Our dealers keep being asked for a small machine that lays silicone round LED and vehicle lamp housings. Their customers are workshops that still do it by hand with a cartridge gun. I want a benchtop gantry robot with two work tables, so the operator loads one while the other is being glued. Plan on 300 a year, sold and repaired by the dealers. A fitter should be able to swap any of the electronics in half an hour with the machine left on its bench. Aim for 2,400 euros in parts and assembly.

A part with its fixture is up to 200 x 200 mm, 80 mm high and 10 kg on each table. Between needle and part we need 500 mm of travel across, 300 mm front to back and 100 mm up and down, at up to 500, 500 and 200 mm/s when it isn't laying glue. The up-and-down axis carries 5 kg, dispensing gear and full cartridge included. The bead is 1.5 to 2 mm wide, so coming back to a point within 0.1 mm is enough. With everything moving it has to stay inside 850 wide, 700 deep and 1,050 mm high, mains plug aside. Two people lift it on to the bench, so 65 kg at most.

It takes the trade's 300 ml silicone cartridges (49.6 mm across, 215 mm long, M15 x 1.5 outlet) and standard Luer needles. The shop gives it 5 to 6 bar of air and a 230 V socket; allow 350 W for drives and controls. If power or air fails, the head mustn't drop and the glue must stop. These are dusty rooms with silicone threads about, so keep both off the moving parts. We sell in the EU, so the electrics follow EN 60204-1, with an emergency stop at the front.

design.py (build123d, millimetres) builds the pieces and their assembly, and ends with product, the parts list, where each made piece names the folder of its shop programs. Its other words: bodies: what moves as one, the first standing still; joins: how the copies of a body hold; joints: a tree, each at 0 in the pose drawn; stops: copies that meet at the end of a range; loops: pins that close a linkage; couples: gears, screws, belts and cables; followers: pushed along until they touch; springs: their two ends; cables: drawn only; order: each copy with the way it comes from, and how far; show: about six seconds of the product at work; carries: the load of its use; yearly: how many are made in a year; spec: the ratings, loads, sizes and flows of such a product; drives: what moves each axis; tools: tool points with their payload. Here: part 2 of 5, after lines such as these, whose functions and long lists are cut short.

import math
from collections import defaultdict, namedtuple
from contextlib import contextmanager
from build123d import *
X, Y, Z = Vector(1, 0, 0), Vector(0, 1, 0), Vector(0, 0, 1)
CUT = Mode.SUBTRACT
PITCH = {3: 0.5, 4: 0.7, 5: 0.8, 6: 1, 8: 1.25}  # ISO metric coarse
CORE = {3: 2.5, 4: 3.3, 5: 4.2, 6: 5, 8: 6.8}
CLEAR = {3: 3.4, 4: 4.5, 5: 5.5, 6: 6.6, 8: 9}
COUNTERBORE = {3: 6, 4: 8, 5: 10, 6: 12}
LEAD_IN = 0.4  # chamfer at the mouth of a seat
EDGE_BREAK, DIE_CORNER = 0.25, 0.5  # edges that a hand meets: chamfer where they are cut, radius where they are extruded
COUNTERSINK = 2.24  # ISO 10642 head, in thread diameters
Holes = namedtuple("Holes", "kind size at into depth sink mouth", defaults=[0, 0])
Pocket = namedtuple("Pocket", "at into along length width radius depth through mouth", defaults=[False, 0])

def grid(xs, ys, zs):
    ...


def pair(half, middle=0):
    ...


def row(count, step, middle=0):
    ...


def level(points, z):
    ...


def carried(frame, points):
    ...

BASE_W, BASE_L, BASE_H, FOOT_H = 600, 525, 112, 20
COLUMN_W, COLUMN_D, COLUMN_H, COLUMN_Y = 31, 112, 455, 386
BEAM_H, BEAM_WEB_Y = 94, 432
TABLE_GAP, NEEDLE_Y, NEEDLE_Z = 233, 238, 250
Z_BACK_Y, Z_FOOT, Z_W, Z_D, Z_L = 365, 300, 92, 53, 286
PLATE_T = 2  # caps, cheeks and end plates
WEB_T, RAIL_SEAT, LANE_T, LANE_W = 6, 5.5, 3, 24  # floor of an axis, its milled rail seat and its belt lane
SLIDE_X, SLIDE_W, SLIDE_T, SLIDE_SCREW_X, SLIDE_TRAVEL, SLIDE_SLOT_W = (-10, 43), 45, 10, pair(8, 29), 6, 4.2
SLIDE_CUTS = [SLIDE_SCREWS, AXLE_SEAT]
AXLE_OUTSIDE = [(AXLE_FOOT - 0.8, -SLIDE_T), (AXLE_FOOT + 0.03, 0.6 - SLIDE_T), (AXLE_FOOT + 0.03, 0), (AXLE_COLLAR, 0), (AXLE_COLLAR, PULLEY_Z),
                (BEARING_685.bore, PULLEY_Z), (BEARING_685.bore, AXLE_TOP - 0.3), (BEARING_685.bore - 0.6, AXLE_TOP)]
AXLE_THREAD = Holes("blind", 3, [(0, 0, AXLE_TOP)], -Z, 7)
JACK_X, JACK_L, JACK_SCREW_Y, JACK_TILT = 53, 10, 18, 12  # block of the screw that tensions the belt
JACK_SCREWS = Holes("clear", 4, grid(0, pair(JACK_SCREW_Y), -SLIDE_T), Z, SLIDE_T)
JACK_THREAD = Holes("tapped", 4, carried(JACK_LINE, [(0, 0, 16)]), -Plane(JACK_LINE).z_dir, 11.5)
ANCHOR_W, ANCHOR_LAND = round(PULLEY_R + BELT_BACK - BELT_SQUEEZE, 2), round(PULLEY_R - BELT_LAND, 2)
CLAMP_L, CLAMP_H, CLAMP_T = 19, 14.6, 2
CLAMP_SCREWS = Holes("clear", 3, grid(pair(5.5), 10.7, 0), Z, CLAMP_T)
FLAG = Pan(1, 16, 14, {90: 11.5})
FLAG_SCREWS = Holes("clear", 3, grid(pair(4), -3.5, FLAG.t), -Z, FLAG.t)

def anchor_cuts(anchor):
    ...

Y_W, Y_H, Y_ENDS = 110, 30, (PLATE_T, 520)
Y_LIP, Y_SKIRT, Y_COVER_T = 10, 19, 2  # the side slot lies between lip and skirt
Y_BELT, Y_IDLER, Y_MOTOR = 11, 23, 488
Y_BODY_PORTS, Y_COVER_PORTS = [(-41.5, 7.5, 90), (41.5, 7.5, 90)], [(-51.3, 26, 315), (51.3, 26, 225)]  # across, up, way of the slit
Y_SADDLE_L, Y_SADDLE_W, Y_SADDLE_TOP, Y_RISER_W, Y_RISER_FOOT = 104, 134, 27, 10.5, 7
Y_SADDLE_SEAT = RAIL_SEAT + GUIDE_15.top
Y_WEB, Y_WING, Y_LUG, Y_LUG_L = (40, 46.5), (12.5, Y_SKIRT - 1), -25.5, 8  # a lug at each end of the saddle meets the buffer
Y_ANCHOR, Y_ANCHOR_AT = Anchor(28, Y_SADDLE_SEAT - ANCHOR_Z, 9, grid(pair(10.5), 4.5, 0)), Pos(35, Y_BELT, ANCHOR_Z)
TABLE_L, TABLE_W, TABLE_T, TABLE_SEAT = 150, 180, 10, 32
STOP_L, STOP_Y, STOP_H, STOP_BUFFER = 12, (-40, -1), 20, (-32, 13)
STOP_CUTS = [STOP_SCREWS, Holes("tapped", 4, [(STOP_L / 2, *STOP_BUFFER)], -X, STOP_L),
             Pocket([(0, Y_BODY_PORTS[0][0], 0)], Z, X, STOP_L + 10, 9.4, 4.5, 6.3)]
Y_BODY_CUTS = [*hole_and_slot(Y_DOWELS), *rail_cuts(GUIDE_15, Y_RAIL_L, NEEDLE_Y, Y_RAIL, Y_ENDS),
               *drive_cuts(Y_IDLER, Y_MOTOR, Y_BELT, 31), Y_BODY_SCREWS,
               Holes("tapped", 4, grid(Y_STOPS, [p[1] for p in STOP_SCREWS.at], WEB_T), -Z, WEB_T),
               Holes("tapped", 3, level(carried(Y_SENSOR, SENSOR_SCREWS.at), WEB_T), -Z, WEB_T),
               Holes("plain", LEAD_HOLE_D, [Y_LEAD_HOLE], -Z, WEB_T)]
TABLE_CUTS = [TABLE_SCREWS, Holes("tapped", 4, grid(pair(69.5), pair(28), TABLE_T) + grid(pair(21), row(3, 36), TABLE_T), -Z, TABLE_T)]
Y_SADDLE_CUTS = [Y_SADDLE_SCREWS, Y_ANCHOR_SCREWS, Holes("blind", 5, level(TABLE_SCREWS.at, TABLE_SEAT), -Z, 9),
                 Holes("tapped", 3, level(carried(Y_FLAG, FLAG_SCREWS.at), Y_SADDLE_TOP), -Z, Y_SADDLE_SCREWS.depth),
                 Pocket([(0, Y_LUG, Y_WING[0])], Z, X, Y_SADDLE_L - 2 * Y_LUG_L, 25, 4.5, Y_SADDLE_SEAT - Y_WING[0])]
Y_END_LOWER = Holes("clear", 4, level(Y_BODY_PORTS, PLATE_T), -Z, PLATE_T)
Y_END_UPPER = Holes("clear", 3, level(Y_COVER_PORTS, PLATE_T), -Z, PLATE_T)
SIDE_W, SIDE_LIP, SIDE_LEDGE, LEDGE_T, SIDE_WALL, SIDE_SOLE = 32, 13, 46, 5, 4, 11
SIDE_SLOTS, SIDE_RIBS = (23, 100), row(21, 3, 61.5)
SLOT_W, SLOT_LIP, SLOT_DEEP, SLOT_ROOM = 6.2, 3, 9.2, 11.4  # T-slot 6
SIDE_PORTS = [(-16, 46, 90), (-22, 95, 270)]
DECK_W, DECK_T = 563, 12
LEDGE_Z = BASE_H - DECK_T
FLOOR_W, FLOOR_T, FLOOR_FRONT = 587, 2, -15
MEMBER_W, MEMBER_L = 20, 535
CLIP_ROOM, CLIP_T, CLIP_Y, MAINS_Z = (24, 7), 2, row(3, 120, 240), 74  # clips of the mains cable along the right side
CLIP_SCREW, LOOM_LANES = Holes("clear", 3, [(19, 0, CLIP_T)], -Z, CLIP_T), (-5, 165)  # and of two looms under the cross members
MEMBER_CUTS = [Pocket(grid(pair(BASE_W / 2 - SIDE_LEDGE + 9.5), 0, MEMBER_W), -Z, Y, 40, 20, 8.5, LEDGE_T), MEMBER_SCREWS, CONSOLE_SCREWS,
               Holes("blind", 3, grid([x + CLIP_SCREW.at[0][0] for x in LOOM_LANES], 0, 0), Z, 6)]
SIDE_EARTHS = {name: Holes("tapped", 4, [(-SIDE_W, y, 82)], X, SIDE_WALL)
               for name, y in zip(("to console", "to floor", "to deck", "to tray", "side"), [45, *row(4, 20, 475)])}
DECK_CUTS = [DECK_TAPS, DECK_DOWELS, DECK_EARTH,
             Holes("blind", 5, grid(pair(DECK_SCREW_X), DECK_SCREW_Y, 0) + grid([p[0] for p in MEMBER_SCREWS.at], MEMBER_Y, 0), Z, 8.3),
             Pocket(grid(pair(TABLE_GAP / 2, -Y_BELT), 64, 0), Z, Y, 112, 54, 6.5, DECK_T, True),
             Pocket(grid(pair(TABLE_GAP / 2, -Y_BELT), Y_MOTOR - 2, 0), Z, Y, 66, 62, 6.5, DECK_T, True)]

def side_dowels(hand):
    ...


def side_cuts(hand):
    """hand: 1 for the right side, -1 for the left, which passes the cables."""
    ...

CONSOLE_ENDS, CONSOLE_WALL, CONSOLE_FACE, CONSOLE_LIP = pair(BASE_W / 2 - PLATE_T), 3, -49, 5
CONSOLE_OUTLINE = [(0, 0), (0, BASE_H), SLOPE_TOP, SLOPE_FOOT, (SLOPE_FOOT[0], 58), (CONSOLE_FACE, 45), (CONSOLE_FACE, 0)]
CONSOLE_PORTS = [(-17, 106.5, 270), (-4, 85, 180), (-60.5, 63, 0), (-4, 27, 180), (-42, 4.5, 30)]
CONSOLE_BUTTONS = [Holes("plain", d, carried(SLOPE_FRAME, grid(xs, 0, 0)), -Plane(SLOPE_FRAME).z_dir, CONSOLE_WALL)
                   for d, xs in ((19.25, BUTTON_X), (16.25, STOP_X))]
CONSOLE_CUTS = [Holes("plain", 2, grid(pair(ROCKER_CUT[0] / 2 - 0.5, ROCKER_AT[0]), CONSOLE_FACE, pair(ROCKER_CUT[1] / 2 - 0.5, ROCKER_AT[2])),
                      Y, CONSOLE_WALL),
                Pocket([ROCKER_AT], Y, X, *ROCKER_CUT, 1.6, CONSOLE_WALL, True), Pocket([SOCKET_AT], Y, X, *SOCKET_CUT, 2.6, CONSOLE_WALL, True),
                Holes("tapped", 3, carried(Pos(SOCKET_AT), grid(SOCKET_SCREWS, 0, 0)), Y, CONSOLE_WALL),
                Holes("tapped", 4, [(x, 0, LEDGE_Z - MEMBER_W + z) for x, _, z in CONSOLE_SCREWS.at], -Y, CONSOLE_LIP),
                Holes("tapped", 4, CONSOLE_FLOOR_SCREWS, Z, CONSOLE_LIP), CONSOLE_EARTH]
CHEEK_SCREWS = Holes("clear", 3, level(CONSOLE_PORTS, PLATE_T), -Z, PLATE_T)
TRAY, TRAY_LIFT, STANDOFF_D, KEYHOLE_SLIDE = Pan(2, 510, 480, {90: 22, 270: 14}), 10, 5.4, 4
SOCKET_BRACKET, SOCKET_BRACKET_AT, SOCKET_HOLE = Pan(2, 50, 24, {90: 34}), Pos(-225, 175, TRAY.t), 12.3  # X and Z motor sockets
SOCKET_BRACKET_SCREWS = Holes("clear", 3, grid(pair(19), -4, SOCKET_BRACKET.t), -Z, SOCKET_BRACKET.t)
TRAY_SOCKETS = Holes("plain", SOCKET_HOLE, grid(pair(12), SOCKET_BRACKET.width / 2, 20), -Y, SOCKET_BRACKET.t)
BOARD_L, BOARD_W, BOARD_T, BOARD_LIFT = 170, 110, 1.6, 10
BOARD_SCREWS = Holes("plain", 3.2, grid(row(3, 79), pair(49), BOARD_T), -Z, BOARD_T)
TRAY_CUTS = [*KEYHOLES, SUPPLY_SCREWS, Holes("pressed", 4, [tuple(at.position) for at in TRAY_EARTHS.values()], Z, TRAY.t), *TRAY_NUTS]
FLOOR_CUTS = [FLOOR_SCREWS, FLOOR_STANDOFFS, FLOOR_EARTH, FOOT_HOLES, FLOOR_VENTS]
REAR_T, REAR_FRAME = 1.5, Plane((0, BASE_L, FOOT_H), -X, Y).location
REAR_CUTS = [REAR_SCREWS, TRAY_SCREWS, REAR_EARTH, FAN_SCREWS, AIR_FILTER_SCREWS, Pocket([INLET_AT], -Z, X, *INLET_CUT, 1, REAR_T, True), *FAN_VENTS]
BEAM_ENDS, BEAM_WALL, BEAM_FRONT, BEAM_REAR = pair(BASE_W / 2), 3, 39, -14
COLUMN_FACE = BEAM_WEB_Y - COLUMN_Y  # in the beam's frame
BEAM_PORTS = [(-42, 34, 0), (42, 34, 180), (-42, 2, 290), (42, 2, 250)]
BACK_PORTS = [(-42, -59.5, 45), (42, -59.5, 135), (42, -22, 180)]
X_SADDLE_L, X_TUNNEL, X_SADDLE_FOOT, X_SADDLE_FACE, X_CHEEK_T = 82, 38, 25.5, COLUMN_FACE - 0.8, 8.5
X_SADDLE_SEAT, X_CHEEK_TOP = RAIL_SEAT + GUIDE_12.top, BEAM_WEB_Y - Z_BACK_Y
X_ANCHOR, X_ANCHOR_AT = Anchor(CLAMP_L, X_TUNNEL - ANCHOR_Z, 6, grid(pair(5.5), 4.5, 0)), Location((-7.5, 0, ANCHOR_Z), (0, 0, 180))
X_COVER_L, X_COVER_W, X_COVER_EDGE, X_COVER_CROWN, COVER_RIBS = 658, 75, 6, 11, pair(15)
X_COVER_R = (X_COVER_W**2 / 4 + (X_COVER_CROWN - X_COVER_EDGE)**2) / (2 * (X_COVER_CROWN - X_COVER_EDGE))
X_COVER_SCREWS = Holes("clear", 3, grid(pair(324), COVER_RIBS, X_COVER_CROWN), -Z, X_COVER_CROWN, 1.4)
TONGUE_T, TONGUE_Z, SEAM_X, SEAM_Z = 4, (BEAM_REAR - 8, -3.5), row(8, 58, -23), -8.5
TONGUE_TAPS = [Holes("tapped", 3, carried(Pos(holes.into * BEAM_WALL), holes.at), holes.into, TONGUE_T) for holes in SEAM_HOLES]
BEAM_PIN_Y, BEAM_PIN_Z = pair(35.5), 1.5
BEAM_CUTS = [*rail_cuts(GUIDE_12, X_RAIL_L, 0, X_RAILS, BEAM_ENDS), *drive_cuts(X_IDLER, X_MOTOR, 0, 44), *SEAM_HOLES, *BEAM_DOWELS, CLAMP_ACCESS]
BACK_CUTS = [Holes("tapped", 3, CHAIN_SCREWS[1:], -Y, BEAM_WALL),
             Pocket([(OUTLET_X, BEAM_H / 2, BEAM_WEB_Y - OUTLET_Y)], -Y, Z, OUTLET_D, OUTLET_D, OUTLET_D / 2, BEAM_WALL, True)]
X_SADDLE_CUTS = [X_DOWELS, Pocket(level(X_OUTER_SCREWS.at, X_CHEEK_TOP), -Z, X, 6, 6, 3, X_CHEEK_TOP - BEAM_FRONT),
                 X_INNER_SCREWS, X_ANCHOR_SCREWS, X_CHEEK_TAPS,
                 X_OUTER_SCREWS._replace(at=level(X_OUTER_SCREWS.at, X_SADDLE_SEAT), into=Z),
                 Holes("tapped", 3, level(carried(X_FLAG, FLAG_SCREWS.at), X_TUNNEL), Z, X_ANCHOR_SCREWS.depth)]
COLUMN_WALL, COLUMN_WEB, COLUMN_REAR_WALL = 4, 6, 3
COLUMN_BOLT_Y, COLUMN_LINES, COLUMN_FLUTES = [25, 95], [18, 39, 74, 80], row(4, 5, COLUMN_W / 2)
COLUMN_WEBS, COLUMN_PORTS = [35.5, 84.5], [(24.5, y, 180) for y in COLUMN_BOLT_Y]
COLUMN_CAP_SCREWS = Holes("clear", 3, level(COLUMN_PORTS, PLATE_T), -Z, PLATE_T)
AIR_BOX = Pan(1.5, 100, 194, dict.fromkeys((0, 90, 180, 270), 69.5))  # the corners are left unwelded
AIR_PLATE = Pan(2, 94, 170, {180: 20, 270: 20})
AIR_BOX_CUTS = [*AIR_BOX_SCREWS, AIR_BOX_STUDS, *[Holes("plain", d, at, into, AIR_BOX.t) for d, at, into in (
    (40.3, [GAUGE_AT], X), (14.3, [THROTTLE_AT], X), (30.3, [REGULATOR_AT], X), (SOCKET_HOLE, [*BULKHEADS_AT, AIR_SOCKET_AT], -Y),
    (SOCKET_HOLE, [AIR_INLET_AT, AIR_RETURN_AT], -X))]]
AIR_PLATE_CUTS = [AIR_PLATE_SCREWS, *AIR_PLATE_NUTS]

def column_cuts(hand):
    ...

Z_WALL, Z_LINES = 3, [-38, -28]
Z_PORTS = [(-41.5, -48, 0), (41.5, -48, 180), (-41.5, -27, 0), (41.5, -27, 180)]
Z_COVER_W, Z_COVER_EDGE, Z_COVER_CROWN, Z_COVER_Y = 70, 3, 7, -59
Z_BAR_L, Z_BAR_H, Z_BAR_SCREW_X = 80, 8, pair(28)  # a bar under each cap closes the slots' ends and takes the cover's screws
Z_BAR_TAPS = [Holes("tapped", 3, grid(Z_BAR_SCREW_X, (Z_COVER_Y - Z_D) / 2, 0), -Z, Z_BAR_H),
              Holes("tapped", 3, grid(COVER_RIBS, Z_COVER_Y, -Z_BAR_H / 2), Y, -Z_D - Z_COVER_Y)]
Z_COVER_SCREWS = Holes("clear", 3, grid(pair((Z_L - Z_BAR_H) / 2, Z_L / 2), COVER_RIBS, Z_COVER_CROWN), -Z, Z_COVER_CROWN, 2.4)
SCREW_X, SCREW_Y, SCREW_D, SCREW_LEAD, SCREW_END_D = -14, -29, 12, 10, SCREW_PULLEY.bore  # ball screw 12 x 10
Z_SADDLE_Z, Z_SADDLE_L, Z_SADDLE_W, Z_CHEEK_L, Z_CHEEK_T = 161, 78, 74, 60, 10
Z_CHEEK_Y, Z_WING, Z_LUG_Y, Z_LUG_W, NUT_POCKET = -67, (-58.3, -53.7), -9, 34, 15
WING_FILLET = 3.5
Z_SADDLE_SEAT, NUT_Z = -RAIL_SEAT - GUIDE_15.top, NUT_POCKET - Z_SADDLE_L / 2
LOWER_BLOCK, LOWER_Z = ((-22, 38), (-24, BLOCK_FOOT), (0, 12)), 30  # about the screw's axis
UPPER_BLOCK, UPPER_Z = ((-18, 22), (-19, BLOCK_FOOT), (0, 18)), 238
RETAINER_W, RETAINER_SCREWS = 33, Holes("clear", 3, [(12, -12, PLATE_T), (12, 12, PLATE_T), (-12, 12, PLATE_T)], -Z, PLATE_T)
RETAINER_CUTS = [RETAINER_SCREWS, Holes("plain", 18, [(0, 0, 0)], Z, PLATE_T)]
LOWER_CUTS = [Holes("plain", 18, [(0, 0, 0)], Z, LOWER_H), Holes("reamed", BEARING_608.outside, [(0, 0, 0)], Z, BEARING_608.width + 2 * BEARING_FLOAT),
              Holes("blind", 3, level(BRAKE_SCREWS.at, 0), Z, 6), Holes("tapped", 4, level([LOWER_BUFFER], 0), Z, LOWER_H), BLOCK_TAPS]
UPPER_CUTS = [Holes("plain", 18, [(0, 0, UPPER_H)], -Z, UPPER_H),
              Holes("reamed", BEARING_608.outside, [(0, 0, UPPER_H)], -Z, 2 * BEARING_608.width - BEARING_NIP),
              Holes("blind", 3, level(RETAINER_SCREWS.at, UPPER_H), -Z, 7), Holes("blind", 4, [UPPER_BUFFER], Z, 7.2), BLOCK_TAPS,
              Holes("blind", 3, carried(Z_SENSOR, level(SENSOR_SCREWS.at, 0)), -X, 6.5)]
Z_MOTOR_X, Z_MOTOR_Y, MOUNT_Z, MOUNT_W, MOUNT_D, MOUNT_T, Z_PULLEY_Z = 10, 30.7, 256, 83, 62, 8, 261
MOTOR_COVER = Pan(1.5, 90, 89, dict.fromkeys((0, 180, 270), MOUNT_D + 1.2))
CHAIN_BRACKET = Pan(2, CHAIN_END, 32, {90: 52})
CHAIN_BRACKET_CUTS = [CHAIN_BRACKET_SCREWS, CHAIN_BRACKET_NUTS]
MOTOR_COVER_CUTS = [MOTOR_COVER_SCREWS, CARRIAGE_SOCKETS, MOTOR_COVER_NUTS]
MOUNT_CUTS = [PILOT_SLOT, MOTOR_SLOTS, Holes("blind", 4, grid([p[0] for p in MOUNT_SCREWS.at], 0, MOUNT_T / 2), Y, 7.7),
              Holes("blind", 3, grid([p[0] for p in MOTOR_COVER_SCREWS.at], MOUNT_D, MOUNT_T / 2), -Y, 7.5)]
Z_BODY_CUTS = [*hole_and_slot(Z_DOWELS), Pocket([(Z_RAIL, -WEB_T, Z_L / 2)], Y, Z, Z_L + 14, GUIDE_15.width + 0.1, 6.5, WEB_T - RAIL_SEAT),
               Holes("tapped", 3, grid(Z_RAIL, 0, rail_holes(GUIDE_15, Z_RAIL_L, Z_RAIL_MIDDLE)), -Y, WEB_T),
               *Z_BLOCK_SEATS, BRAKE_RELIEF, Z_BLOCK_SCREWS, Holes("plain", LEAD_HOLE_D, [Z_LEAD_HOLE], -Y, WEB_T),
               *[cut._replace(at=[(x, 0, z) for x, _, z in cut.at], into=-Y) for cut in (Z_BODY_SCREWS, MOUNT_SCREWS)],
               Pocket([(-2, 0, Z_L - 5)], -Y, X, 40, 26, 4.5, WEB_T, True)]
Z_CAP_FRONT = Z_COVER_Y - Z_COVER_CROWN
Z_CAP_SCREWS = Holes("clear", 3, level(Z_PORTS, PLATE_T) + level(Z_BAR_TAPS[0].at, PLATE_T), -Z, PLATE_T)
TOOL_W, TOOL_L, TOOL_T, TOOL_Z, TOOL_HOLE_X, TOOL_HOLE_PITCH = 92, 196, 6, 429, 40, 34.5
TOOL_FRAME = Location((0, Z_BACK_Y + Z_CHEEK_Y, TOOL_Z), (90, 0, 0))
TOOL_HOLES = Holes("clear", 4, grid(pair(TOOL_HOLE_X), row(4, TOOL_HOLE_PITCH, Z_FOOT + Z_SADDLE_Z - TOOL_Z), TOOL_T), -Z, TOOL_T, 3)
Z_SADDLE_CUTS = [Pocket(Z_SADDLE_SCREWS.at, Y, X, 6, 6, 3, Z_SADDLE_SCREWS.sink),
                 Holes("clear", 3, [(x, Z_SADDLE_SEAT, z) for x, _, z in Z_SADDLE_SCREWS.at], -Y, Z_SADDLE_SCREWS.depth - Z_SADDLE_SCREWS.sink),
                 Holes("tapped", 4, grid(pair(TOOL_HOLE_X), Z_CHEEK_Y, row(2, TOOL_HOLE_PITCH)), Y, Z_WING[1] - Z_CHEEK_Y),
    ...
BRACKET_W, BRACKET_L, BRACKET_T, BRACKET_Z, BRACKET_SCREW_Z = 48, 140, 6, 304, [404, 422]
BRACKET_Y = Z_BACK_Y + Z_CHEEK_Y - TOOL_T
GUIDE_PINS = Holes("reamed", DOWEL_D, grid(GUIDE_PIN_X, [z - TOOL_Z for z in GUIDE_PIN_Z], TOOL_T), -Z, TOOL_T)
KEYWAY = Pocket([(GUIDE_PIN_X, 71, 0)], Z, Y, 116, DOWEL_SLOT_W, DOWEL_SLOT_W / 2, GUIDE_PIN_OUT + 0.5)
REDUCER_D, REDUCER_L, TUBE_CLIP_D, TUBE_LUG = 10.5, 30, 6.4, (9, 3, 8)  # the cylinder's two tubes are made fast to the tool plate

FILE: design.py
TUBE_HOLDERS = {name: (Pos(x, BRACKET_Y - d / 2, 519), Holes("clear", 3, [(hand * TUBE_LUG[0], d / 2 - TUBE_LUG[1], TUBE_LUG[2] / 2)], Y, TUBE_LUG[1]))
                for name, x, d, hand in (("Tube reducer", 4, REDUCER_D, 1), ("Tube clip", -5, TUBE_CLIP_D, -1))}
TOOL_CUTS = [TOOL_HOLES, GUIDE_PINS, Holes("tapped", 5, grid(0, [z - TOOL_Z for z in BRACKET_SCREW_Z], TOOL_T), -Z, TOOL_T)]
TUBE_TAPS = Holes("tapped", 3, [p for at, lug in TUBE_HOLDERS.values() for p in level(carried(TOOL_FRAME.inverse() * at, lug.at), TOOL_T)], -Z, TOOL_T)
HOLDER_T, HOLDER_REACH, EAR_W, SLIT_W = 8, BRACKET_Y - BRACKET_T - NEEDLE_Y, 14, 3
BRACKET_SCREWS = Holes("sunk", 3, grid(row(3, 17), [HOLDER_T / 2, BRACKET_L - HOLDER_T / 2], 0), Z, BRACKET_T)
HEIGHT_SLOT = Pocket([(0, 80, 0)], Z, Y, 86, 6, 3, BRACKET_T, True)
BRACKET_CUTS = [BRACKET_SCREWS, KEYWAY, HEIGHT_SLOT]
Holder = namedtuple("Holder", "bore outside ears screw")  # a slit ring; ears and pinch screw lie so far ahead of its middle
COLLAR, SHELF = Holder(57, 65, 54, 45), Holder(16, 28, 28, 19)
CARTRIDGE_D, CARTRIDGE_BORE, CARTRIDGE_L, NIPPLE_D, NIPPLE_L = 49.6, 47, 215, 15, 12  # trade cartridge of 300 or 310 ml, M15 x 1.5 outlet
# The barrel stays in its cup. The cap comes off in just over six turns of a greased M55 x 2, and the cartridge then stands 16 proud
BARREL_D, BARREL_BORE, BARREL_L, BARREL_Z = 53, CARTRIDGE_D + 0.6, 180, 432
Band = namedtuple("Band", "d pitch length")  # a raised thread
CUP_BAND, CAP_BAND, RELIEF = Band(54, 1.5, 16), Band(55, 2, 13), 0.4
BARREL_OUTSIDE = [(CUP_BAND.d - 2, 0), (CUP_BAND.d, 1), (CUP_BAND.d, CUP_BAND.length), (BARREL_D, CUP_BAND.length + 2),
                  (BARREL_D, BARREL_L - CAP_BAND.length - 3), (CAP_BAND.d, BARREL_L - CAP_BAND.length), (CAP_BAND.d, BARREL_L - 1.3),
                  (CAP_BAND.d - 2.6, BARREL_L)]
BARREL_INSIDE = [(BARREL_BORE, 0), (BARREL_BORE, BARREL_L - 1.5), (BARREL_BORE + 0.8, BARREL_L)]
BARREL_VENT = Holes("plain", 3, [(0, BARREL_D / 2, 140)], -Y, (BARREL_D - BARREL_BORE) / 2 + 0.5)  # airs the room behind the piston
CAP_Z, CAP_D, CAP_H, CAP_ROOF, CAP_THREAD, NOSE_D = 596, 58, 42, 35, (2, 12), 24  # M24 x 2 cylinder nose
CAP_SEAT, CAP_BORE = BARREL_Z + BARREL_L - CAP_Z, BARREL_BORE + 0.2
CAP_OUTSIDE = [(CAP_D - 1, 0), (CAP_D, 0.5), (CAP_D, CAP_H - 1), (CAP_D - 2, CAP_H)]
CAP_INSIDE = [(CAP_BAND.d + RELIEF, 0), (CAP_BAND.d + RELIEF, CAP_THREAD[0]), (CAP_BAND.d, CAP_THREAD[0]), (CAP_BAND.d, CAP_THREAD[1]),
              (CAP_BAND.d + RELIEF, CAP_THREAD[1]), (CAP_BAND.d + RELIEF, CAP_SEAT),
              (CAP_BORE + 0.6, CAP_SEAT), (CAP_BORE, CAP_SEAT + 1), (CAP_BORE, CAP_ROOF), (NOSE_D, CAP_ROOF), (NOSE_D, CAP_H)]
CUP_Z, CUP_H, CUP_FLOOR, CUP_RIM, SPIGOT_D = 401, 49, 12, COLLAR.bore + 2, 22
CUP_SEAT, CUP_SHOULDER = BARREL_Z - CUP_Z, BRACKET_Z + BRACKET_L - CUP_Z
CUP_OUTSIDE = [(36, 0), (37, 0.5), (37, 9.5), (COLLAR.bore - 2, 9.5), (COLLAR.bore, 10.5), (COLLAR.bore, CUP_SHOULDER), (CUP_RIM, CUP_SHOULDER),
               (CUP_RIM, CUP_H - 1), (CUP_RIM - 2, CUP_H)]
CUP_INSIDE = [(SPIGOT_D, 0), (SPIGOT_D, CUP_FLOOR), (BARREL_BORE, CUP_FLOOR), (BARREL_BORE, CUP_SEAT - 1.5), (BARREL_BORE + 0.6, CUP_SEAT),
              (CUP_BAND.d + RELIEF, CUP_SEAT), (CUP_BAND.d + RELIEF, CUP_SEAT + 3), (CUP_BAND.d, CUP_SEAT + 3), (CUP_BAND.d, CUP_H)]
VALVE_Z, VALVE_D, VALVE_H, VALVE_BORE, STEM_BORE, VALVE_LIFT, VALVE_THREAD, SEAT_THREAD = 300, 31, 88, 20, 10, 2, 24, 10
VALVE_NECK = BRACKET_Z + HOLDER_T - VALVE_Z
VALVE_OUTSIDE = [(SHELF.bore - 3, 0), (SHELF.bore, 1.5), (SHELF.bore, VALVE_NECK), (VALVE_D - 1, VALVE_NECK),
                 (VALVE_D, VALVE_NECK + 0.5), (VALVE_D, VALVE_H - 1), (VALVE_D - 2, VALVE_H)]
SEAT_END, CHAMBER_END, GUIDE_END, AIR_END, RELIEF_END, VALVE_RELIEF = 10, 24, 50, 79, 81, VALVE_THREAD + 0.4
AIR_CHAMBER = [(VALVE_BORE, GUIDE_END), (VALVE_BORE, 70.5), (VALVE_BORE + 1.4, 72.5),
               (VALVE_BORE + 1.4, AIR_END)]  # wider where the seal passes the upper port
GLAND_W, GLAND_GAP, UNDERCUT = 2, 1.2, 1.5  # a 1.5 mm O-ring in each thread's undercut, squeezed 20%
SEAT_GLAND, ADAPTER_GLAND = (d - UNDERCUT + 2 * GLAND_GAP for d in (SEAT_THREAD, VALVE_THREAD))
SEAT_MOUTH = [(SEAT_GLAND + 0.4, 0), (SEAT_GLAND, 0.3), (SEAT_GLAND, GLAND_W)]
ADAPTER_MOUTH = [(ADAPTER_GLAND, VALVE_H - GLAND_W), (ADAPTER_GLAND, VALVE_H - 0.3), (ADAPTER_GLAND + 0.6, VALVE_H)]
# Each stem passes a lip seal for the glue and an O-ring for the air; between them a weep hole leads outside. Grooves: diameter, from, width
LIP_GROOVE, RING_GROOVE, WEEP_D = (14, 3), (12.4, 2), 2
BODY_GLANDS, ADAPTER_GLANDS = ([(d, z, width) for (d, width), z in grooves] for grooves in (
    ((LIP_GROOVE, 39.5), (RING_GROOVE, 46.5)), ((RING_GROOVE, 2.5), (LIP_GROOVE, 10.5))))
BODY_GUIDE, ADAPTER_GUIDE = ([p for d, z, width in glands for p in ((STEM_BORE, z), (d, z), (d, z + width), (STEM_BORE, z + width))]
                             for glands in (BODY_GLANDS, ADAPTER_GLANDS))
GUIDE_MOUTH = [(STEM_BORE, GUIDE_END - LEAD_IN), (STEM_BORE + 2 * LEAD_IN, GUIDE_END)]
VALVE_WEEP = Holes("plain", WEEP_D, [(0, VALVE_D / 2, 44.5)], -Y, (VALVE_D - STEM_BORE) / 2 + 0.5)
VALVE_INSIDE = [*SEAT_MOUTH, (SEAT_THREAD, GLAND_W), (SEAT_THREAD, SEAT_END), (SEAT_THREAD - 1, SEAT_END), (SEAT_THREAD - 1, CHAMBER_END),
                (STEM_BORE, CHAMBER_END), *BODY_GUIDE, *GUIDE_MOUTH, *AIR_CHAMBER,
                (VALVE_RELIEF, AIR_END), (VALVE_RELIEF, RELIEF_END), (VALVE_THREAD, RELIEF_END), (VALVE_THREAD, VALVE_H - GLAND_W), *ADAPTER_MOUTH]
VALVE_PORTS = Holes("tapped", 5, grid(0, -VALVE_D / 2, [53.5, 75.5]), Y, 6.5, 1)
ADAPTER_Z, ADAPTER_D, ADAPTER_H, SEAL_T, SEAL_SQUEEZE = 381, 28, 31.5, 3, 0.6
# The shortest outlet squeezes the seal; one that is cut up to 3 longer stands off the cup's floor, and the cap has room for that
ADAPTER_SEAT = CUP_Z + CUP_FLOOR - NIPPLE_L + SEAL_SQUEEZE - SEAL_T - ADAPTER_Z
ADAPTER_WEEP = Holes("plain", WEEP_D, [(ADAPTER_D / 2, 0, 8.7)], -X, (ADAPTER_D - STEM_BORE) / 2 + 0.5)
ADAPTER_BODY = (VALVE_Z + VALVE_H - ADAPTER_Z, CUP_Z - ADAPTER_Z)
ADAPTER_OUTSIDE = [(VALVE_THREAD - 1.4, 0), (VALVE_THREAD, 0.7), (VALVE_THREAD, ADAPTER_BODY[0]), (ADAPTER_D, ADAPTER_BODY[0]), (ADAPTER_D, ADAPTER_BODY[1]),
                   (SPIGOT_D, ADAPTER_BODY[1]), (SPIGOT_D, ADAPTER_H - 1), (SPIGOT_D - 2, ADAPTER_H)]
ADAPTER_INSIDE = [(STEM_BORE + 1, 0), (STEM_BORE, 1), *ADAPTER_GUIDE, (STEM_BORE, ADAPTER_SEAT), (NIPPLE_D + RELIEF, ADAPTER_SEAT),
                  (NIPPLE_D + RELIEF, ADAPTER_SEAT + 3), (NIPPLE_D, ADAPTER_SEAT + 3), (NIPPLE_D, ADAPTER_H)]
ADAPTER_GROOVES = [(VALVE_THREAD - UNDERCUT, ADAPTER_BODY[0] - GLAND_W, GLAND_W), (SPIGOT_D - 2.2, ADAPTER_BODY[1], 2.5)]  # diameter, from, width
ADAPTER_KEY, BLEED_Z, BLEED_SEAL_T = 24, 15.5, 0.5  # the screw in the front flat lets the air out after a cartridge change
ADAPTER_FLATS = [Pocket([(0, hand * ADAPTER_D / 2, sum(ADAPTER_BODY) / 2)], Y * -hand, X, 30, 10, 4.5, (ADAPTER_D - ADAPTER_KEY) / 2) for hand in (-1, 1)]
BLEED = Holes("tapped", 3, [(0, -ADAPTER_KEY / 2, BLEED_Z)], Y, (ADAPTER_KEY - STEM_BORE) / 2 + 0.5)
SEAT_Z, SEAT_D, SEAT_H, SEAT_FLANGE, SEAT_BORE, LUER_D, LUER_L = 280, 14, 28, 15, 2.5, 4, 7.5  # 6% Luer taper
SEAT_OUTSIDE = [(LUER_D, 0), (LUER_D + 0.06 * LUER_L, LUER_L), (SEAT_THREAD - 2, LUER_L), (SEAT_THREAD, LUER_L + 1), (SEAT_THREAD, SEAT_FLANGE),
                (SEAT_D, SEAT_FLANGE), (SEAT_D, VALVE_Z - SEAT_Z), (SEAT_THREAD, VALVE_Z - SEAT_Z), (SEAT_THREAD, SEAT_H - 0.7), (SEAT_THREAD - 1.4, SEAT_H)]
SEAT_GROOVES = [(SEAT_THREAD - UNDERCUT, z, GLAND_W) for z in (VALVE_Z - SEAT_Z, SEAT_FLANGE - GLAND_W)]
SEAT_FLATS = [Pocket([(hand * SEAT_D / 2, 0, SEAT_FLANGE + 2.5)], X * -hand, Y, 20, 9, 4.5, 1) for hand in (-1, 1)]
NEEDLE_D, NEEDLE_BORE, HUB_D, HUB_FLANGE = 2.1, 1.6, 6.5, 6  # 14 G, with the olive hub
LOCK_D, LOCK_H, LOCK_LIP, LOCK_THREAD = 12.5, 9.5, 1.5, 3.5  # the nut's lip draws the hub's flange up the taper
LOCK_OUTSIDE = [(LOCK_D - 3, 0), (LOCK_D, 1.5), (LOCK_D, LOCK_H)]
LOCK_INSIDE = [(HUB_D + 0.2, 0), (HUB_D + 0.2, LOCK_LIP), (SEAT_THREAD + RELIEF, LOCK_LIP), (SEAT_THREAD + RELIEF, LOCK_THREAD),
               (SEAT_THREAD, LOCK_THREAD), (SEAT_THREAD, LOCK_H)]
SPOOL_Z, SPOOL_H, PISTON_Z = 307.5, 89.5, (49, 55)  # hollow needle and piston in one
STEM_D, PISTON_D, SPOOL_STOP = STEM_BORE - 0.06, VALVE_BORE - 0.1, ADAPTER_Z - SPOOL_Z - VALVE_LIFT
SPOOL_OUTSIDE = [(1.5, 0), (6, 2.25), (6, 19.5), (8, 20.5), (8, 26.5), (STEM_D, 29.5), (STEM_D, PISTON_Z[0]), (PISTON_D - 1, PISTON_Z[0]),
                 (PISTON_D, PISTON_Z[0] + 0.5), (PISTON_D, PISTON_Z[1] - 0.5), (PISTON_D - 1, PISTON_Z[1]), (13, PISTON_Z[1]), (13, SPOOL_STOP),
                 (STEM_D, SPOOL_STOP), (STEM_D, SPOOL_H - 1.5), (STEM_D - 1, SPOOL_H)]  # both stems enter their seals by 18 degree cones
SPOOL_INSIDE = [(0, 0), (0, 21.9), (6, 23), (6, 63.3), (7, 63.5), (7, SPOOL_H)]
PISTON_GROOVE = (17.6, PISTON_Z[0] + 2, 2)  # O-ring 17 x 1.5, squeezed 20%
SPOOL_PORT = Holes("plain", 3, [(0, -4, 24.7)], Y, 8)
# 3.2 N/mm: the spring shuts the valve without air, with 43 N against 25 N of seal friction
SPRING_D, SPRING_WIRE, SPRING_COILS, SPRING_FREE, SPRING_L = 18, 1.6, 4, 32, ADAPTER_Z - SPOOL_Z - PISTON_Z[1]
CYLINDER_Z, CYLINDER_L, CYLINDER_D, CYLINDER_BORE, CYLINDER_CAP_D, CYLINDER_CAP_L = CAP_Z + CAP_H, 257, 35, 32, 38, 15
CYLINDER_TURN, STROKE, ROD_D, ROD_THREAD = 218, 190, 12, (-29, -13)  # M10 x 1.25 rod end
CYLINDER_ROOM = (CYLINDER_CAP_L + 7, CYLINDER_L - CYLINDER_CAP_L - 7)  # between the caps' spigots
CYLINDER_PORTS = grid(CYLINDER_CAP_D / 2 - 1.5, 0, [CYLINDER_CAP_L / 2, CYLINDER_L - CYLINDER_CAP_L / 2])
PUSHER_Z, PUSHER_D, PUSHER_H = CYLINDER_Z + ROD_THREAD[0], 42, 10
PUSHER_OUTSIDE = [(PUSHER_D - 3, 0), (PUSHER_D, 1.5), (PUSHER_D, PUSHER_H)]
ELBOW_RISE, ELBOW_REACH, ELBOW_TURN = 10, 15, 112
TIE_AT, TIE_W = Location((7, 348, 605), (90, 0, 0)), 22.4

# ---------------------------------------------------------------- cables and tubes
WIRE_D, TRUNK_D, SIGNAL_D, CONTROL_D, MOTOR_CABLE_D, MAINS_D, TUBE_D, PILOT_TUBE_D = 2.4, 3.6, 3.5, 4, 5, 7, 6, 4
RETURN_LANE, CHAIN_CABLES, CHAIN_TUBES = -17, {-11.5: MOTOR_CABLE_D, -5.5: CONTROL_D}, row(3, 7, 8.5)  # lanes across the chain
GRIP_X, GRIP_T = 15, 4  # strain relief in a link at each end of the chain

# ---------------------------------------------------------------- teach pendant: y along it, z out of its face
PENDANT_L, PENDANT_T, PENDANT_EDGE, PENDANT_SEAM, PENDANT_WALL, PENDANT_LEAN, PENDANT_X = 200, 30, 5, 14, 2.5, 18.5, -298
PENDANT_HALF = [(35, 0), (36, 98), (51, 124), (47, PENDANT_L)]
PENDANT_KEYS = [(x, y, 12, 10) for x, y, _ in grid(row(4, 14.3), row(7, 12, 68), 0)] + [(x, 120, w, 11) for x, w in ((-21.5, 12), (0, 18), (21.5, 12))]
PENDANT_PORT = (pair(9), (4, 13))  # in the lower end, for the DE-9 lead that is plugged in for teaching
PENDANT_WINDOW = (pair(32), (136, 186))


# ================================================================ features
def span(xs, ys, mode=Mode.ADD):
    with Locations((sum(xs) / 2, sum(ys) / 2)):
        Rectangle(abs(xs[1] - xs[0]), abs(ys[1] - ys[0]), mode=mode)


def outline(points, mode=Mode.ADD):
    Polygon(*points, align=None, mode=mode)


def mirrored(half):
    return half + [(-x, y) for x, y in reversed(half)]


def block(xs, ys, zs, mode=Mode.ADD):
    with Locations(tuple(sum(v) / 2 for v in (xs, ys, zs))):
        Box(*(abs(b - a) for a, b in (xs, ys, zs)), mode=mode)


def rod(d, z0, z1, mode=Mode.ADD):
    with Locations((0, 0, (z0 + z1) / 2)):
        Cylinder(d / 2, abs(z1 - z0), mode=mode)


def hexagon(flats, z0, z1, mode=Mode.ADD):
    with BuildSketch(Plane.XY.offset(z0)) as sketch:
        RegularPolygon(flats / 2, 6, major_radius=False)
    extrude(sketch.sketch, z1 - z0, mode=mode)


def facing(point, way):
    """A place whose z points that way."""
    return Plane(origin=point, z_dir=way).location


def screw_ports(ports, size):
    """Open screw ports of an extrusion, at the tap's core size."""
    with Locations(*[Location((x, y), turn) for x, y, turn in ports]):
        Circle(size + 0.3)
        Circle(CORE[size] / 2, mode=CUT)
        span((0, size + 1), pair(0.2 * size), CUT)


def edge_breaks(corners):
    """What a chamfer takes off at these corners."""
    with Locations(*corners):
        RegularPolygon(EDGE_BREAK, 4)


def port_taps(ports, size, ends):
    return [Holes("port", size, [(x, y, z) for y, z, _ in ports], into, 10) for x, into in zip(ends, (X, -X))]


def hole_d(holes):
    return CLEAR[holes.size] if holes.kind in ("clear", "sunk") else holes.size


def rounded(length, width, radius):
    if 2 * radius < width:
        RectangleRounded(length, width, radius)
    elif length > width:
        SlotOverall(length, width)
    else:
        Circle(radius)


def machine(cuts):
    """Takes holes and pockets out of the piece that is being built."""
    for cut in cuts:
        if isinstance(cut, Pocket):
            with BuildSketch(*[Plane(p, cut.along, cut.into) for p in cut.at]) as sketch:
                rounded(cut.length, cut.width, cut.radius)
            extrude(sketch.sketch, cut.depth, dir=cut.into, mode=CUT)
            if cut.mouth:
                chamfer(edges(Select.LAST).group_by(Axis((0, 0, 0), cut.into))[0], cut.mouth)
            continue
        with Locations(*[facing(p, cut.into) for p in cut.at]):
            rod(hole_d(cut), 0, cut.depth, CUT)
            if cut.kind == "blind":
                rod(CORE[cut.size], 0, cut.depth + 2 * PITCH[cut.size], CUT)
            if cut.kind == "sunk":
                head = COUNTERSINK * cut.size / 2
                Cone(head, 0, head, align=(Align.CENTER, Align.CENTER, Align.MIN), mode=CUT)
            if cut.kind == "dowel":
                with Locations((0, 0, cut.depth)):
                    Cone(cut.size / 2, 0, 0.3 * cut.size, align=(Align.CENTER, Align.CENTER, Align.MIN), mode=CUT)
            if cut.kind in ("reamed", "dowel"):
                Cone(cut.size / 2 + LEAD_IN, cut.size / 2 - LEAD_IN, 2 * LEAD_IN, align=(Align.CENTER, Align.CENTER, Align.MIN), mode=CUT)
            if cut.sink:
                rod(COUNTERBORE[cut.size], 0, cut.sink, CUT)
            if cut.mouth:
                rim = COUNTERBORE[cut.size] / 2
                Cone(rim + cut.mouth, rim - cut.mouth, 2 * cut.mouth, align=(Align.CENTER, Align.CENTER, Align.MIN), mode=CUT)


def spin(outside, inside=None, grooves=()):
    """Revolves an outline about z."""
    inside = inside or [(0, outside[0][1]), (0, outside[-1][1])]
    with BuildSketch(Plane.XZ) as sketch:
        outline([(d / 2, z) for d, z in outside + inside[::-1]])
        for d, z, width in grooves:
            span((d / 2, d), (z, z + width), CUT)
    revolve(sketch.sketch, Axis.Z)


def pan_base(pan):
    """The flat middle of a pan, along x and along y."""
    return [(2 * pan.t * (low in pan.sides) - size / 2, size / 2 - 2 * pan.t * (high in pan.sides))
            for size, low, high in ((pan.length, 180, 0), (pan.width, 270, 90))]


def pan_flange(pan, way):
    """How far out a flange stands, and where its bend and its wall begin and end."""
    reach, half = (pan.length / 2, pan.width / 2) if way % 180 == 0 else (pan.width / 2, pan.length / 2)
    before, after = ((way + turn) % 360 in pan.sides for turn in (-90, 90))
    return reach, *[(back * before - half, half - back * after) for back in (2 * pan.t, pan.t + 0.2)]


def fold(pan):
    block(*pan_base(pan), (0, pan.t))
    for way, height in pan.sides.items():
        reach, bend, wall = pan_flange(pan, way)
        with BuildSketch(Plane(Rot(0, 0, way) * Pos(reach - 2 * pan.t, bend[1], 2 * pan.t) * Rot(90, 0, 0))) as sketch:
            Circle(2 * pan.t)
            Circle(pan.t, mode=CUT)
            span((0, 2 * pan.t), (-2 * pan.t, 0), Mode.INTERSECT)
        extrude(sketch.sketch, bend[1] - bend[0])
        with Locations(Rot(0, 0, way)):
            block((reach - pan.t, reach), wall, (2 * pan.t, height))


def folded(pan, cuts):
    with BuildPart() as sheet:
        fold(pan)
        machine(cuts)
    return sheet.part


def extrusion(section, ends, cuts):
    """A length of profile along x."""
    with BuildPart() as bar:
        with BuildSketch(Plane.YZ.offset(ends[0])):
            add(section)
        extrude(amount=ends[1] - ends[0])
        machine(cuts)
    return bar.part


def plate(xs, ys, zs, cuts, corner=0, broken=()):
    """broken: the faces, Z or -Z, whose rim is chamfered."""
    with BuildPart() as slab:
        block(xs, ys, zs)
        if corner:
            fillet(slab.edges().filter_by(Axis.Z), corner)
        for way in broken:
            chamfer(slab.edges().group_by(Axis((0, 0, 0), way))[-1], EDGE_BREAK)
        machine(cuts)
    return slab.part


# ================================================================ base
def side_section(hand):
    under, boss, inner = LEDGE_Z - LEDGE_T, SLOT_DEEP + 3.3, SIDE_WALL - SIDE_W
    with BuildSketch() as section:
        outline([(0, 0), (0, BASE_H), (-SIDE_LIP, BASE_H), (-SIDE_LIP, LEDGE_Z), (-SIDE_LEDGE, LEDGE_Z),
                 (-SIDE_LEDGE, under), (-SIDE_W, under), (-SIDE_W, FLOOR_T), (-6, FLOOR_T), (-6, 0)])
        fillet(section.vertices().group_by(Axis.X)[-1], 1)
        span((inner, -SIDE_WALL), (SIDE_SOLE, under), CUT)
        span((inner, -SIDE_WALL), pair(SIDE_WALL / 2, SIDE_PORTS[0][1]))
        for z in SIDE_SLOTS:
            span((-boss, -1), pair(9, z))
            span((-SLOT_DEEP, -SLOT_LIP), pair(SLOT_ROOM / 2, z), CUT)
            span((-SLOT_LIP, 0), pair(SLOT_W / 2, z), CUT)
        with Locations(*[(0, z) for z in SIDE_RIBS]):
            Rectangle(1.1, 1.1, rotation=45, mode=CUT)
        screw_ports(SIDE_PORTS, 4)
        if hand < 0:
            mirror(about=Plane.YZ, mode=Mode.REPLACE)
    return section.sketch


def side_taps(hand):
    mains = [*SIDE_EARTHS.values(), Holes("tapped", 3, grid(-SIDE_W, CLIP_Y, MAINS_Z - FOOT_H + CLIP_SCREW.at[0][0]), X, SIDE_WALL)]
    return [Holes("port", 4, [(hand * x, BASE_L, z) for x, z, _ in SIDE_PORTS], -Y, 10), side_dowels(hand)] + mains * (hand > 0)


def base_side(hand):
    with BuildPart() as side:
        with BuildSketch(Plane.XZ):
            add(side_section(hand))
        extrude(amount=-BASE_L)
        machine(side_cuts(hand) + side_taps(hand))
    return side.part


def make_left_side():
    return base_side(-1)


def make_right_side():
    return base_side(1)


def make_deck():
    return plate(pair(DECK_W / 2), (0, BASE_L), (0, DECK_T), DECK_CUTS, broken=(Z, -Z))


def make_cross_member():
    return plate(pair(MEMBER_L / 2), pair(MEMBER_W / 2), (0, MEMBER_W), MEMBER_CUTS)


def console_outline():
    with BuildSketch() as section:
        outline(CONSOLE_OUTLINE)
        fillet(section.vertices().filter_by(lambda v: v.X < 0), CONSOLE_WALL + 0.5)
    return section.sketch


def console_section():
    rebate = FLOOR_FRONT - 0.5
    with BuildSketch() as section:
        add(console_outline())
        offset(amount=-CONSOLE_WALL, mode=CUT)
        span((-CONSOLE_WALL, 0), (CONSOLE_PORTS[3][1], CONSOLE_PORTS[1][1]), CUT)  # open toward the base
        span((-CONSOLE_LIP, 0), (CONSOLE_PORTS[1][1], BASE_H))
        span((-CONSOLE_LIP, 0), (0, CONSOLE_PORTS[3][1]))
        span((rebate - CONSOLE_WALL, 0), (0, FLOOR_T + CONSOLE_LIP))
        span((rebate, 0), (0, FLOOR_T), CUT)
        screw_ports(CONSOLE_PORTS, 3)
    return section.sketch


def make_console():
    return extrusion(console_section(), CONSOLE_ENDS, CONSOLE_CUTS + CONSOLE_BUTTONS + port_taps(CONSOLE_PORTS, 3, CONSOLE_ENDS))


def make_console_cheek():
    with BuildPart() as cheek:
        extrude(console_outline(), PLATE_T)
        machine([CHEEK_SCREWS])
    return cheek.part


def make_floor():
    return plate(pair(FLOOR_W / 2), (FLOOR_FRONT, BASE_L - 0.5), (0, FLOOR_T), FLOOR_CUTS, 2, [-Z])


def make_rear_panel():
    return plate(pair(BASE_W / 2), (0, BASE_H), (0, REAR_T), REAR_CUTS, 2, (Z, -Z))


def make_tray():
    return folded(TRAY, TRAY_CUTS)


def make_socket_bracket():
    return folded(SOCKET_BRACKET, [SOCKET_BRACKET_SCREWS, TRAY_SOCKETS])

def make_motion_board():
    return plate(pair(BOARD_L / 2), pair(BOARD_W / 2), (0, BOARD_T), [BOARD_SCREWS])


# ================================================================ belt drive
def make_idler_slide():
    return plate(SLIDE_X, pair(SLIDE_W / 2), (-SLIDE_T, 0), SLIDE_CUTS)


def make_idler_axle():
    with BuildPart() as axle:
        spin(AXLE_OUTSIDE)
        machine([AXLE_THREAD])
    return axle.part


def make_jack_block():
    return plate(pair(JACK_L / 2), pair(SLIDE_W / 2), (-SLIDE_T, 0), [JACK_SCREWS, JACK_THREAD])


def belt_anchor(anchor):
    return plate(pair(anchor.length / 2), (0, ANCHOR_W), (0, anchor.height), anchor_cuts(anchor))


def make_y_belt_anchor():
    return belt_anchor(Y_ANCHOR)


def make_x_belt_anchor():
    return belt_anchor(X_ANCHOR)


def make_belt_clamp():
    return plate(pair(CLAMP_L / 2), (0, CLAMP_H), (0, CLAMP_T), [CLAMP_SCREWS], 1)


def make_home_flag():
    return folded(FLAG, [FLAG_SCREWS])


# ================================================================ Y module
def y_body_section():
    with BuildSketch() as section:
        outline(mirrored([(Y_W / 2, 0), (Y_W / 2, Y_LIP), (Y_W / 2 - LANE_T, Y_LIP), (Y_W / 2 - LANE_T, WEB_T)]))
        span(pair(LANE_W / 2, Y_BELT), (LANE_T, WEB_T), CUT)
        screw_ports(Y_BODY_PORTS, 4)
    return section.sketch


def make_y_body():
    return extrusion(y_body_section(), Y_ENDS, Y_BODY_CUTS + port_taps(Y_BODY_PORTS, 4, Y_ENDS))


def y_cover_section():
    with BuildSketch() as section:
        span(pair(Y_W / 2), (Y_SKIRT, Y_H))
        fillet(section.vertices().group_by(Axis.Y)[-1], 1.5)
        span(pair(Y_W / 2 - Y_COVER_T), (Y_SKIRT, Y_H - Y_COVER_T), CUT)
        for hand in (-1, 1):
            span((hand * Y_COVER_PORTS[1][0], hand * (Y_W / 2 - 1)), (Y_COVER_PORTS[1][1], Y_H - 1))
        screw_ports(Y_COVER_PORTS, 3)
    return section.sketch


def make_y_cover():
    return extrusion(y_cover_section(), Y_ENDS, port_taps(Y_COVER_PORTS, 3, Y_ENDS))


def make_y_end_plate():
    return plate(pair(Y_W / 2), (0, Y_H), (0, PLATE_T), [Y_END_LOWER, Y_END_UPPER], 1.5)


def y_saddle_section():
    """A bridge under the cover; its wings pass the side slots and rise to the table."""
    edge, riser, web, wing = Y_SADDLE_W / 2, Y_SADDLE_W / 2 - Y_RISER_W, Y_WEB, Y_WING
    with BuildSketch() as section:
        outline(mirrored([(web[0], Y_SADDLE_SEAT), (web[0], wing[0]), (riser, wing[0]), (riser, Y_RISER_FOOT), (edge, Y_RISER_FOOT),
                          (edge, TABLE_SEAT), (riser, TABLE_SEAT), (riser, wing[1]), (web[1], wing[1]), (web[1], Y_SADDLE_TOP)]))
        span((-web[0], Y_LUG), (wing[0], Y_SADDLE_SEAT))
        fillet(section.vertices(), 0.5)
        with Locations(*[(x, 15) for x in pair(riser + 4)]):
            RectangleRounded(3.5, 8, 1, mode=CUT)
    return section.sketch


def make_y_saddle():
    return extrusion(y_saddle_section(), pair(Y_SADDLE_L / 2), Y_SADDLE_CUTS)


def make_table():
    return plate(pair(TABLE_L / 2), pair(TABLE_W / 2), (0, TABLE_T), TABLE_CUTS, 2, (Z, -Z))


def make_stop_block():
    return plate(pair(STOP_L / 2), STOP_Y, (0, STOP_H), STOP_CUTS)


# ================================================================ bridge
def column_section(hand):
    with BuildSketch() as section:
        span((0, COLUMN_W), (0, COLUMN_D))
        fillet(section.vertices(), 1.5)
        span((COLUMN_WALL, COLUMN_W - COLUMN_WALL), (COLUMN_WEB, COLUMN_D - COLUMN_REAR_WALL), CUT)
        for y in COLUMN_WEBS:
            span((1, COLUMN_W - 1), pair(COLUMN_WEB / 2, y))
        screw_ports(COLUMN_PORTS, 3)
        for y in COLUMN_BOLT_Y:
            span((0, 1.5), pair(1.5, y), CUT)
            fillet(section.vertices().sort_by_distance((0, y, 0))[:2], DIE_CORNER)
        with Locations(*[(COLUMN_W, y) for y in COLUMN_LINES], *[(x, y) for x, y, _ in grid(COLUMN_FLUTES, [0, COLUMN_D], 0)]):
            Rectangle(0.8, 0.8, rotation=45, mode=CUT)
        if hand < 0:
            mirror(about=Plane.YZ, mode=Mode.REPLACE)
    return section.sketch


def column_taps(hand):
    return [Holes("port", 3, [(hand * x, y, COLUMN_H) for x, y, _ in COLUMN_PORTS], -Z, 10)]


def column(hand):
    with BuildPart() as post:
        extrude(column_section(hand), COLUMN_H, dir=Z)
        machine(column_cuts(hand) + column_taps(hand))
        with BuildSketch(Plane.XZ) as sawn_edges:
            edge_breaks(grid([0, hand * COLUMN_W], [0, COLUMN_H], 0))
        extrude(sawn_edges.sketch, COLUMN_D, dir=Y, mode=CUT)
    return post.part


def make_left_column():
    return column(-1)


def make_right_column():
    return column(1)


def make_column_cap():
    return plate((0, COLUMN_W), (0, COLUMN_D), (0, PLATE_T), [COLUMN_CAP_SCREWS], 1.5)


def beam_section():
    with BuildSketch() as section:
        for hand in (-1, 1):
            span((hand * BEAM_H / 2, hand * (BEAM_H / 2 - BEAM_WALL)), (BEAM_REAR, BEAM_FRONT))
        fillet(section.vertices(), 0.5)
        span(pair(BEAM_H / 2 - 1), (0, WEB_T))
        span(pair(LANE_W / 2), (LANE_T, WEB_T), CUT)
        for y in BEAM_PIN_Y:
            span(pair(4, y), (BEAM_PIN_Z - 3.8, 0))
        screw_ports(BEAM_PORTS, 4)
    return section.sketch


def make_beam():
    return extrusion(beam_section(), BEAM_ENDS, BEAM_CUTS + port_taps(BEAM_PORTS, 4, BEAM_ENDS))


def beam_back_section():
    rear, (root, tip) = COLUMN_FACE - COLUMN_D, TONGUE_Z
    with BuildSketch() as section:
        span(pair(BEAM_H / 2), (rear, BEAM_REAR))
        fillet(section.vertices().group_by(Axis.Y)[0], 1.5)
        fillet(section.vertices().group_by(Axis.Y)[-1], DIE_CORNER)
        span(pair(BEAM_H / 2 - BEAM_WALL), (BACK_PORTS[0][1], BEAM_REAR), CUT)
        span(pair(BACK_PORTS[1][0] - 3), (rear + BEAM_WALL, BEAM_REAR), CUT)
        for hand in (-1, 1):
            outside, inside = (hand * (BEAM_H / 2 - BEAM_WALL - t) for t in (0, TONGUE_T))
            outline([(outside, root), (outside, tip - 1), (outside - hand * 0.5, tip), (inside, tip), (inside, root)][::hand])
        screw_ports(BACK_PORTS, 3)
    return section.sketch


def make_beam_back():
    return extrusion(beam_back_section(), BEAM_ENDS, BACK_CUTS + TONGUE_TAPS + port_taps(BACK_PORTS, 3, BEAM_ENDS))


def bowed_section(width, edge, crown):
    """A bowed cover with a lip at each edge and two ribs for its screws."""
    with BuildSketch() as hollow:
        with BuildLine():
            ThreePointArc((2 - width / 2, edge - 1.6), (0, crown - 2), (width / 2 - 2, edge - 1.6))
            Polyline((width / 2 - 2, edge - 1.6), (width / 2 - 2, 0), (2 - width / 2, 0), (2 - width / 2, edge - 1.6))
        make_face()
        for x in COVER_RIBS:
            span(pair(3.5, x), (0, crown), CUT)
    with BuildSketch() as section:
        with BuildLine():
            ThreePointArc((-width / 2, edge), (0, crown), (width / 2, edge))
            Polyline((width / 2, edge), (width / 2, 0), (-width / 2, 0), (-width / 2, edge))
        make_face()
        fillet(section.vertices().group_by(Axis.Y)[-1], 1.5)
        add(hollow.sketch, mode=CUT)
        fillet(section.vertices().group_by(Axis.Y)[0], DIE_CORNER)
    return section.sketch


def x_cover_section():
    return bowed_section(X_COVER_W, X_COVER_EDGE, X_COVER_CROWN)


def make_x_cover():
    with BuildPart() as cover:
        add(extrusion(x_cover_section(), pair(X_COVER_L / 2), [X_COVER_SCREWS]))
        with BuildSketch(Plane.XZ) as sawn_edges:
            edge_breaks(grid(pair(X_COVER_L / 2), X_COVER_CROWN, 0))
        revolve(sawn_edges.sketch, Axis((0, 0, X_COVER_CROWN - X_COVER_R), X), mode=CUT)
    return cover.part


def x_saddle_section():
    """Two feet for the guide blocks, a tunnel over the pulleys, and two cheeks that reach round the cover."""
    tunnel, waist, foot, edge, wing = 14.5, 35.5, 43, BEAM_H / 2, BEAM_FRONT + 0.8
    with BuildSketch() as section:
        outline(mirrored([(tunnel, X_TUNNEL), (tunnel, X_SADDLE_SEAT), (foot, X_SADDLE_SEAT), (foot, X_SADDLE_FOOT),
                          (waist - 10, X_SADDLE_FOOT), (waist - 10, X_TUNNEL), (waist, X_TUNNEL), (waist, wing),
                          (edge, wing), (edge, X_CHEEK_TOP), (edge - X_CHEEK_T, X_CHEEK_TOP), (edge - X_CHEEK_T, X_SADDLE_FACE)]))
        fillet(section.vertices(), 0.5)
    return section.sketch


def make_x_saddle():
    return extrusion(x_saddle_section(), pair(X_SADDLE_L / 2), X_SADDLE_CUTS)


def make_air_box():
    return folded(AIR_BOX, AIR_BOX_CUTS)


def make_air_plate():
    return folded(AIR_PLATE, AIR_PLATE_CUTS)


# ================================================================ Z unit
def z_body_section():
    with BuildSketch() as section:
        span(pair(Z_W / 2), (-Z_D, 0))
        fillet(section.vertices(), 1)
        span(pair(Z_W / 2 - Z_WALL), (-Z_D, -WEB_T), CUT)
        screw_ports(Z_PORTS, 3)
        with Locations(*grid(pair(Z_W / 2), Z_LINES, 0)):
            Rectangle(1.1, 1.1, rotation=45, mode=CUT)
    return section.sketch


def z_body_taps():
    return [Holes("port", 3, level(Z_PORTS, z), into, 10) for z, into in ((0, Z), (Z_L, -Z))]


def make_z_body():
    with BuildPart() as body:
        extrude(z_body_section(), Z_L)
        machine(Z_BODY_CUTS + z_body_taps())
    return body.part


def z_cover_section():
    return bowed_section(Z_COVER_W, Z_COVER_EDGE, Z_COVER_CROWN)


def make_z_cover():
    return extrusion(z_cover_section(), (0, Z_L), [Z_COVER_SCREWS])


def make_z_cover_bar():
    return plate(pair(Z_BAR_L / 2), (Z_COVER_Y, -Z_D), (-Z_BAR_H, 0), Z_BAR_TAPS)


def z_cap(rear):
    with BuildPart() as cap:
        with BuildSketch() as sketch:
            outline(mirrored([(Z_COVER_W / 2 - 12, Z_CAP_FRONT), (Z_COVER_W / 2 + 2, Z_COVER_Y - Z_COVER_EDGE), (Z_W / 2, -Z_D - 2), (Z_W / 2, rear)]))
            fillet(sketch.vertices(), 1.5)
        extrude(amount=PLATE_T)
        machine([Z_CAP_SCREWS])
    return cap.part


def make_z_bottom_cap():
    return z_cap(0)


def make_z_top_cap():
    return z_cap(MOUNT_D + MOTOR_COVER.t)


def make_z_saddle():
    with BuildPart() as saddle:
        block(pair(Z_SADDLE_W / 2), (Z_WING[0], Z_SADDLE_SEAT), pair(Z_SADDLE_L / 2))
        block(pair(Z_LUG_W / 2, SCREW_X), (Z_SADDLE_SEAT, Z_LUG_Y), pair(Z_SADDLE_L / 2))
        block(pair(Z_W / 2), (Z_CHEEK_Y, Z_WING[1]), pair(Z_CHEEK_L / 2))
        block(pair(Z_W / 2 - Z_CHEEK_T), (Z_CHEEK_Y, Z_WING[0]), pair(Z_SADDLE_L / 2), CUT)
        with BuildSketch(Plane.XZ.offset(-Z_WING[1])) as wings:
            Rectangle(Z_SADDLE_W, Z_SADDLE_L)
            Rectangle(Z_W, Z_CHEEK_L)
            fillet(wings.vertices().sort_by_distance((0, 0, 0))[:4], WING_FILLET)
        extrude(amount=Z_WING[1] - Z_WING[0])
        machine(Z_SADDLE_CUTS)
    return saddle.part


def make_lower_bearing_block():
    return plate(*LOWER_BLOCK, LOWER_CUTS)


def make_upper_bearing_block():
    return plate(*UPPER_BLOCK, UPPER_CUTS)


def make_bearing_retainer():
    return plate(pair(RETAINER_W / 2), pair(RETAINER_W / 2), (0, PLATE_T), RETAINER_CUTS, 2)


def make_z_motor_mount():
    return plate(pair(MOUNT_W / 2), (0, MOUNT_D), (0, MOUNT_T), MOUNT_CUTS)


def make_z_motor_cover():
    return folded(MOTOR_COVER, MOTOR_COVER_CUTS)


def make_chain_bracket():
    return folded(CHAIN_BRACKET, CHAIN_BRACKET_CUTS)


def make_tool_plate():
    return plate(pair(TOOL_W / 2), pair(TOOL_L / 2), (0, TOOL_T), [*TOOL_CUTS, TUBE_TAPS], 3)


# ================================================================ dispensing head
def make_head_bracket():
    return plate(pair(BRACKET_W / 2), (0, BRACKET_L), (0, BRACKET_T), BRACKET_CUTS)


def holder_outline(holder):
    """A ring, the two tangents from it to the bracket's edges, and the ears."""
    r = holder.outside / 2
    turn = math.atan2(HOLDER_REACH, BRACKET_W / 2) - math.acos(r / math.hypot(HOLDER_REACH, BRACKET_W / 2))
    with BuildSketch() as sketch:
        Circle(r)
        outline(mirrored([(r * math.cos(turn), r * math.sin(turn)), (BRACKET_W / 2, HOLDER_REACH)]))
        span(pair(EAR_W / 2), (-holder.ears, 0))
        fillet(sketch.vertices().filter_by(lambda v: abs(abs(v.X) - EAR_W / 2) < 0.01), 4.5)
    return sketch.sketch


def pinch_screw(holder):
    return Holes("clear", 4, [(EAR_W / 2, -holder.screw, HOLDER_T / 2)], -X, (EAR_W - SLIT_W) / 2)


def holder_cuts(holder):
    pinch = pinch_screw(holder)
    return [Pocket([(0, 0, HOLDER_T)], -Z, X, holder.bore, holder.bore, holder.bore / 2, HOLDER_T, True),
            Pocket([(0, -(holder.ears + holder.bore / 2) / 2, HOLDER_T)], -Z, Y, holder.ears - holder.bore / 2 + 2 * SLIT_W,
                   SLIT_W, SLIT_W / 2, HOLDER_T, True),
            pinch, Holes("tapped", 4, [(-EAR_W / 2, -holder.screw, HOLDER_T / 2)], X, pinch.depth),
            Holes("blind", 3, grid(sorted({p[0] for p in BRACKET_SCREWS.at}), HOLDER_REACH, HOLDER_T / 2), -Y, 7.5)]


def slit_holder(holder):
    with BuildPart() as ring:
        extrude(holder_outline(holder), HOLDER_T)
        machine(holder_cuts(holder))
    return ring.part
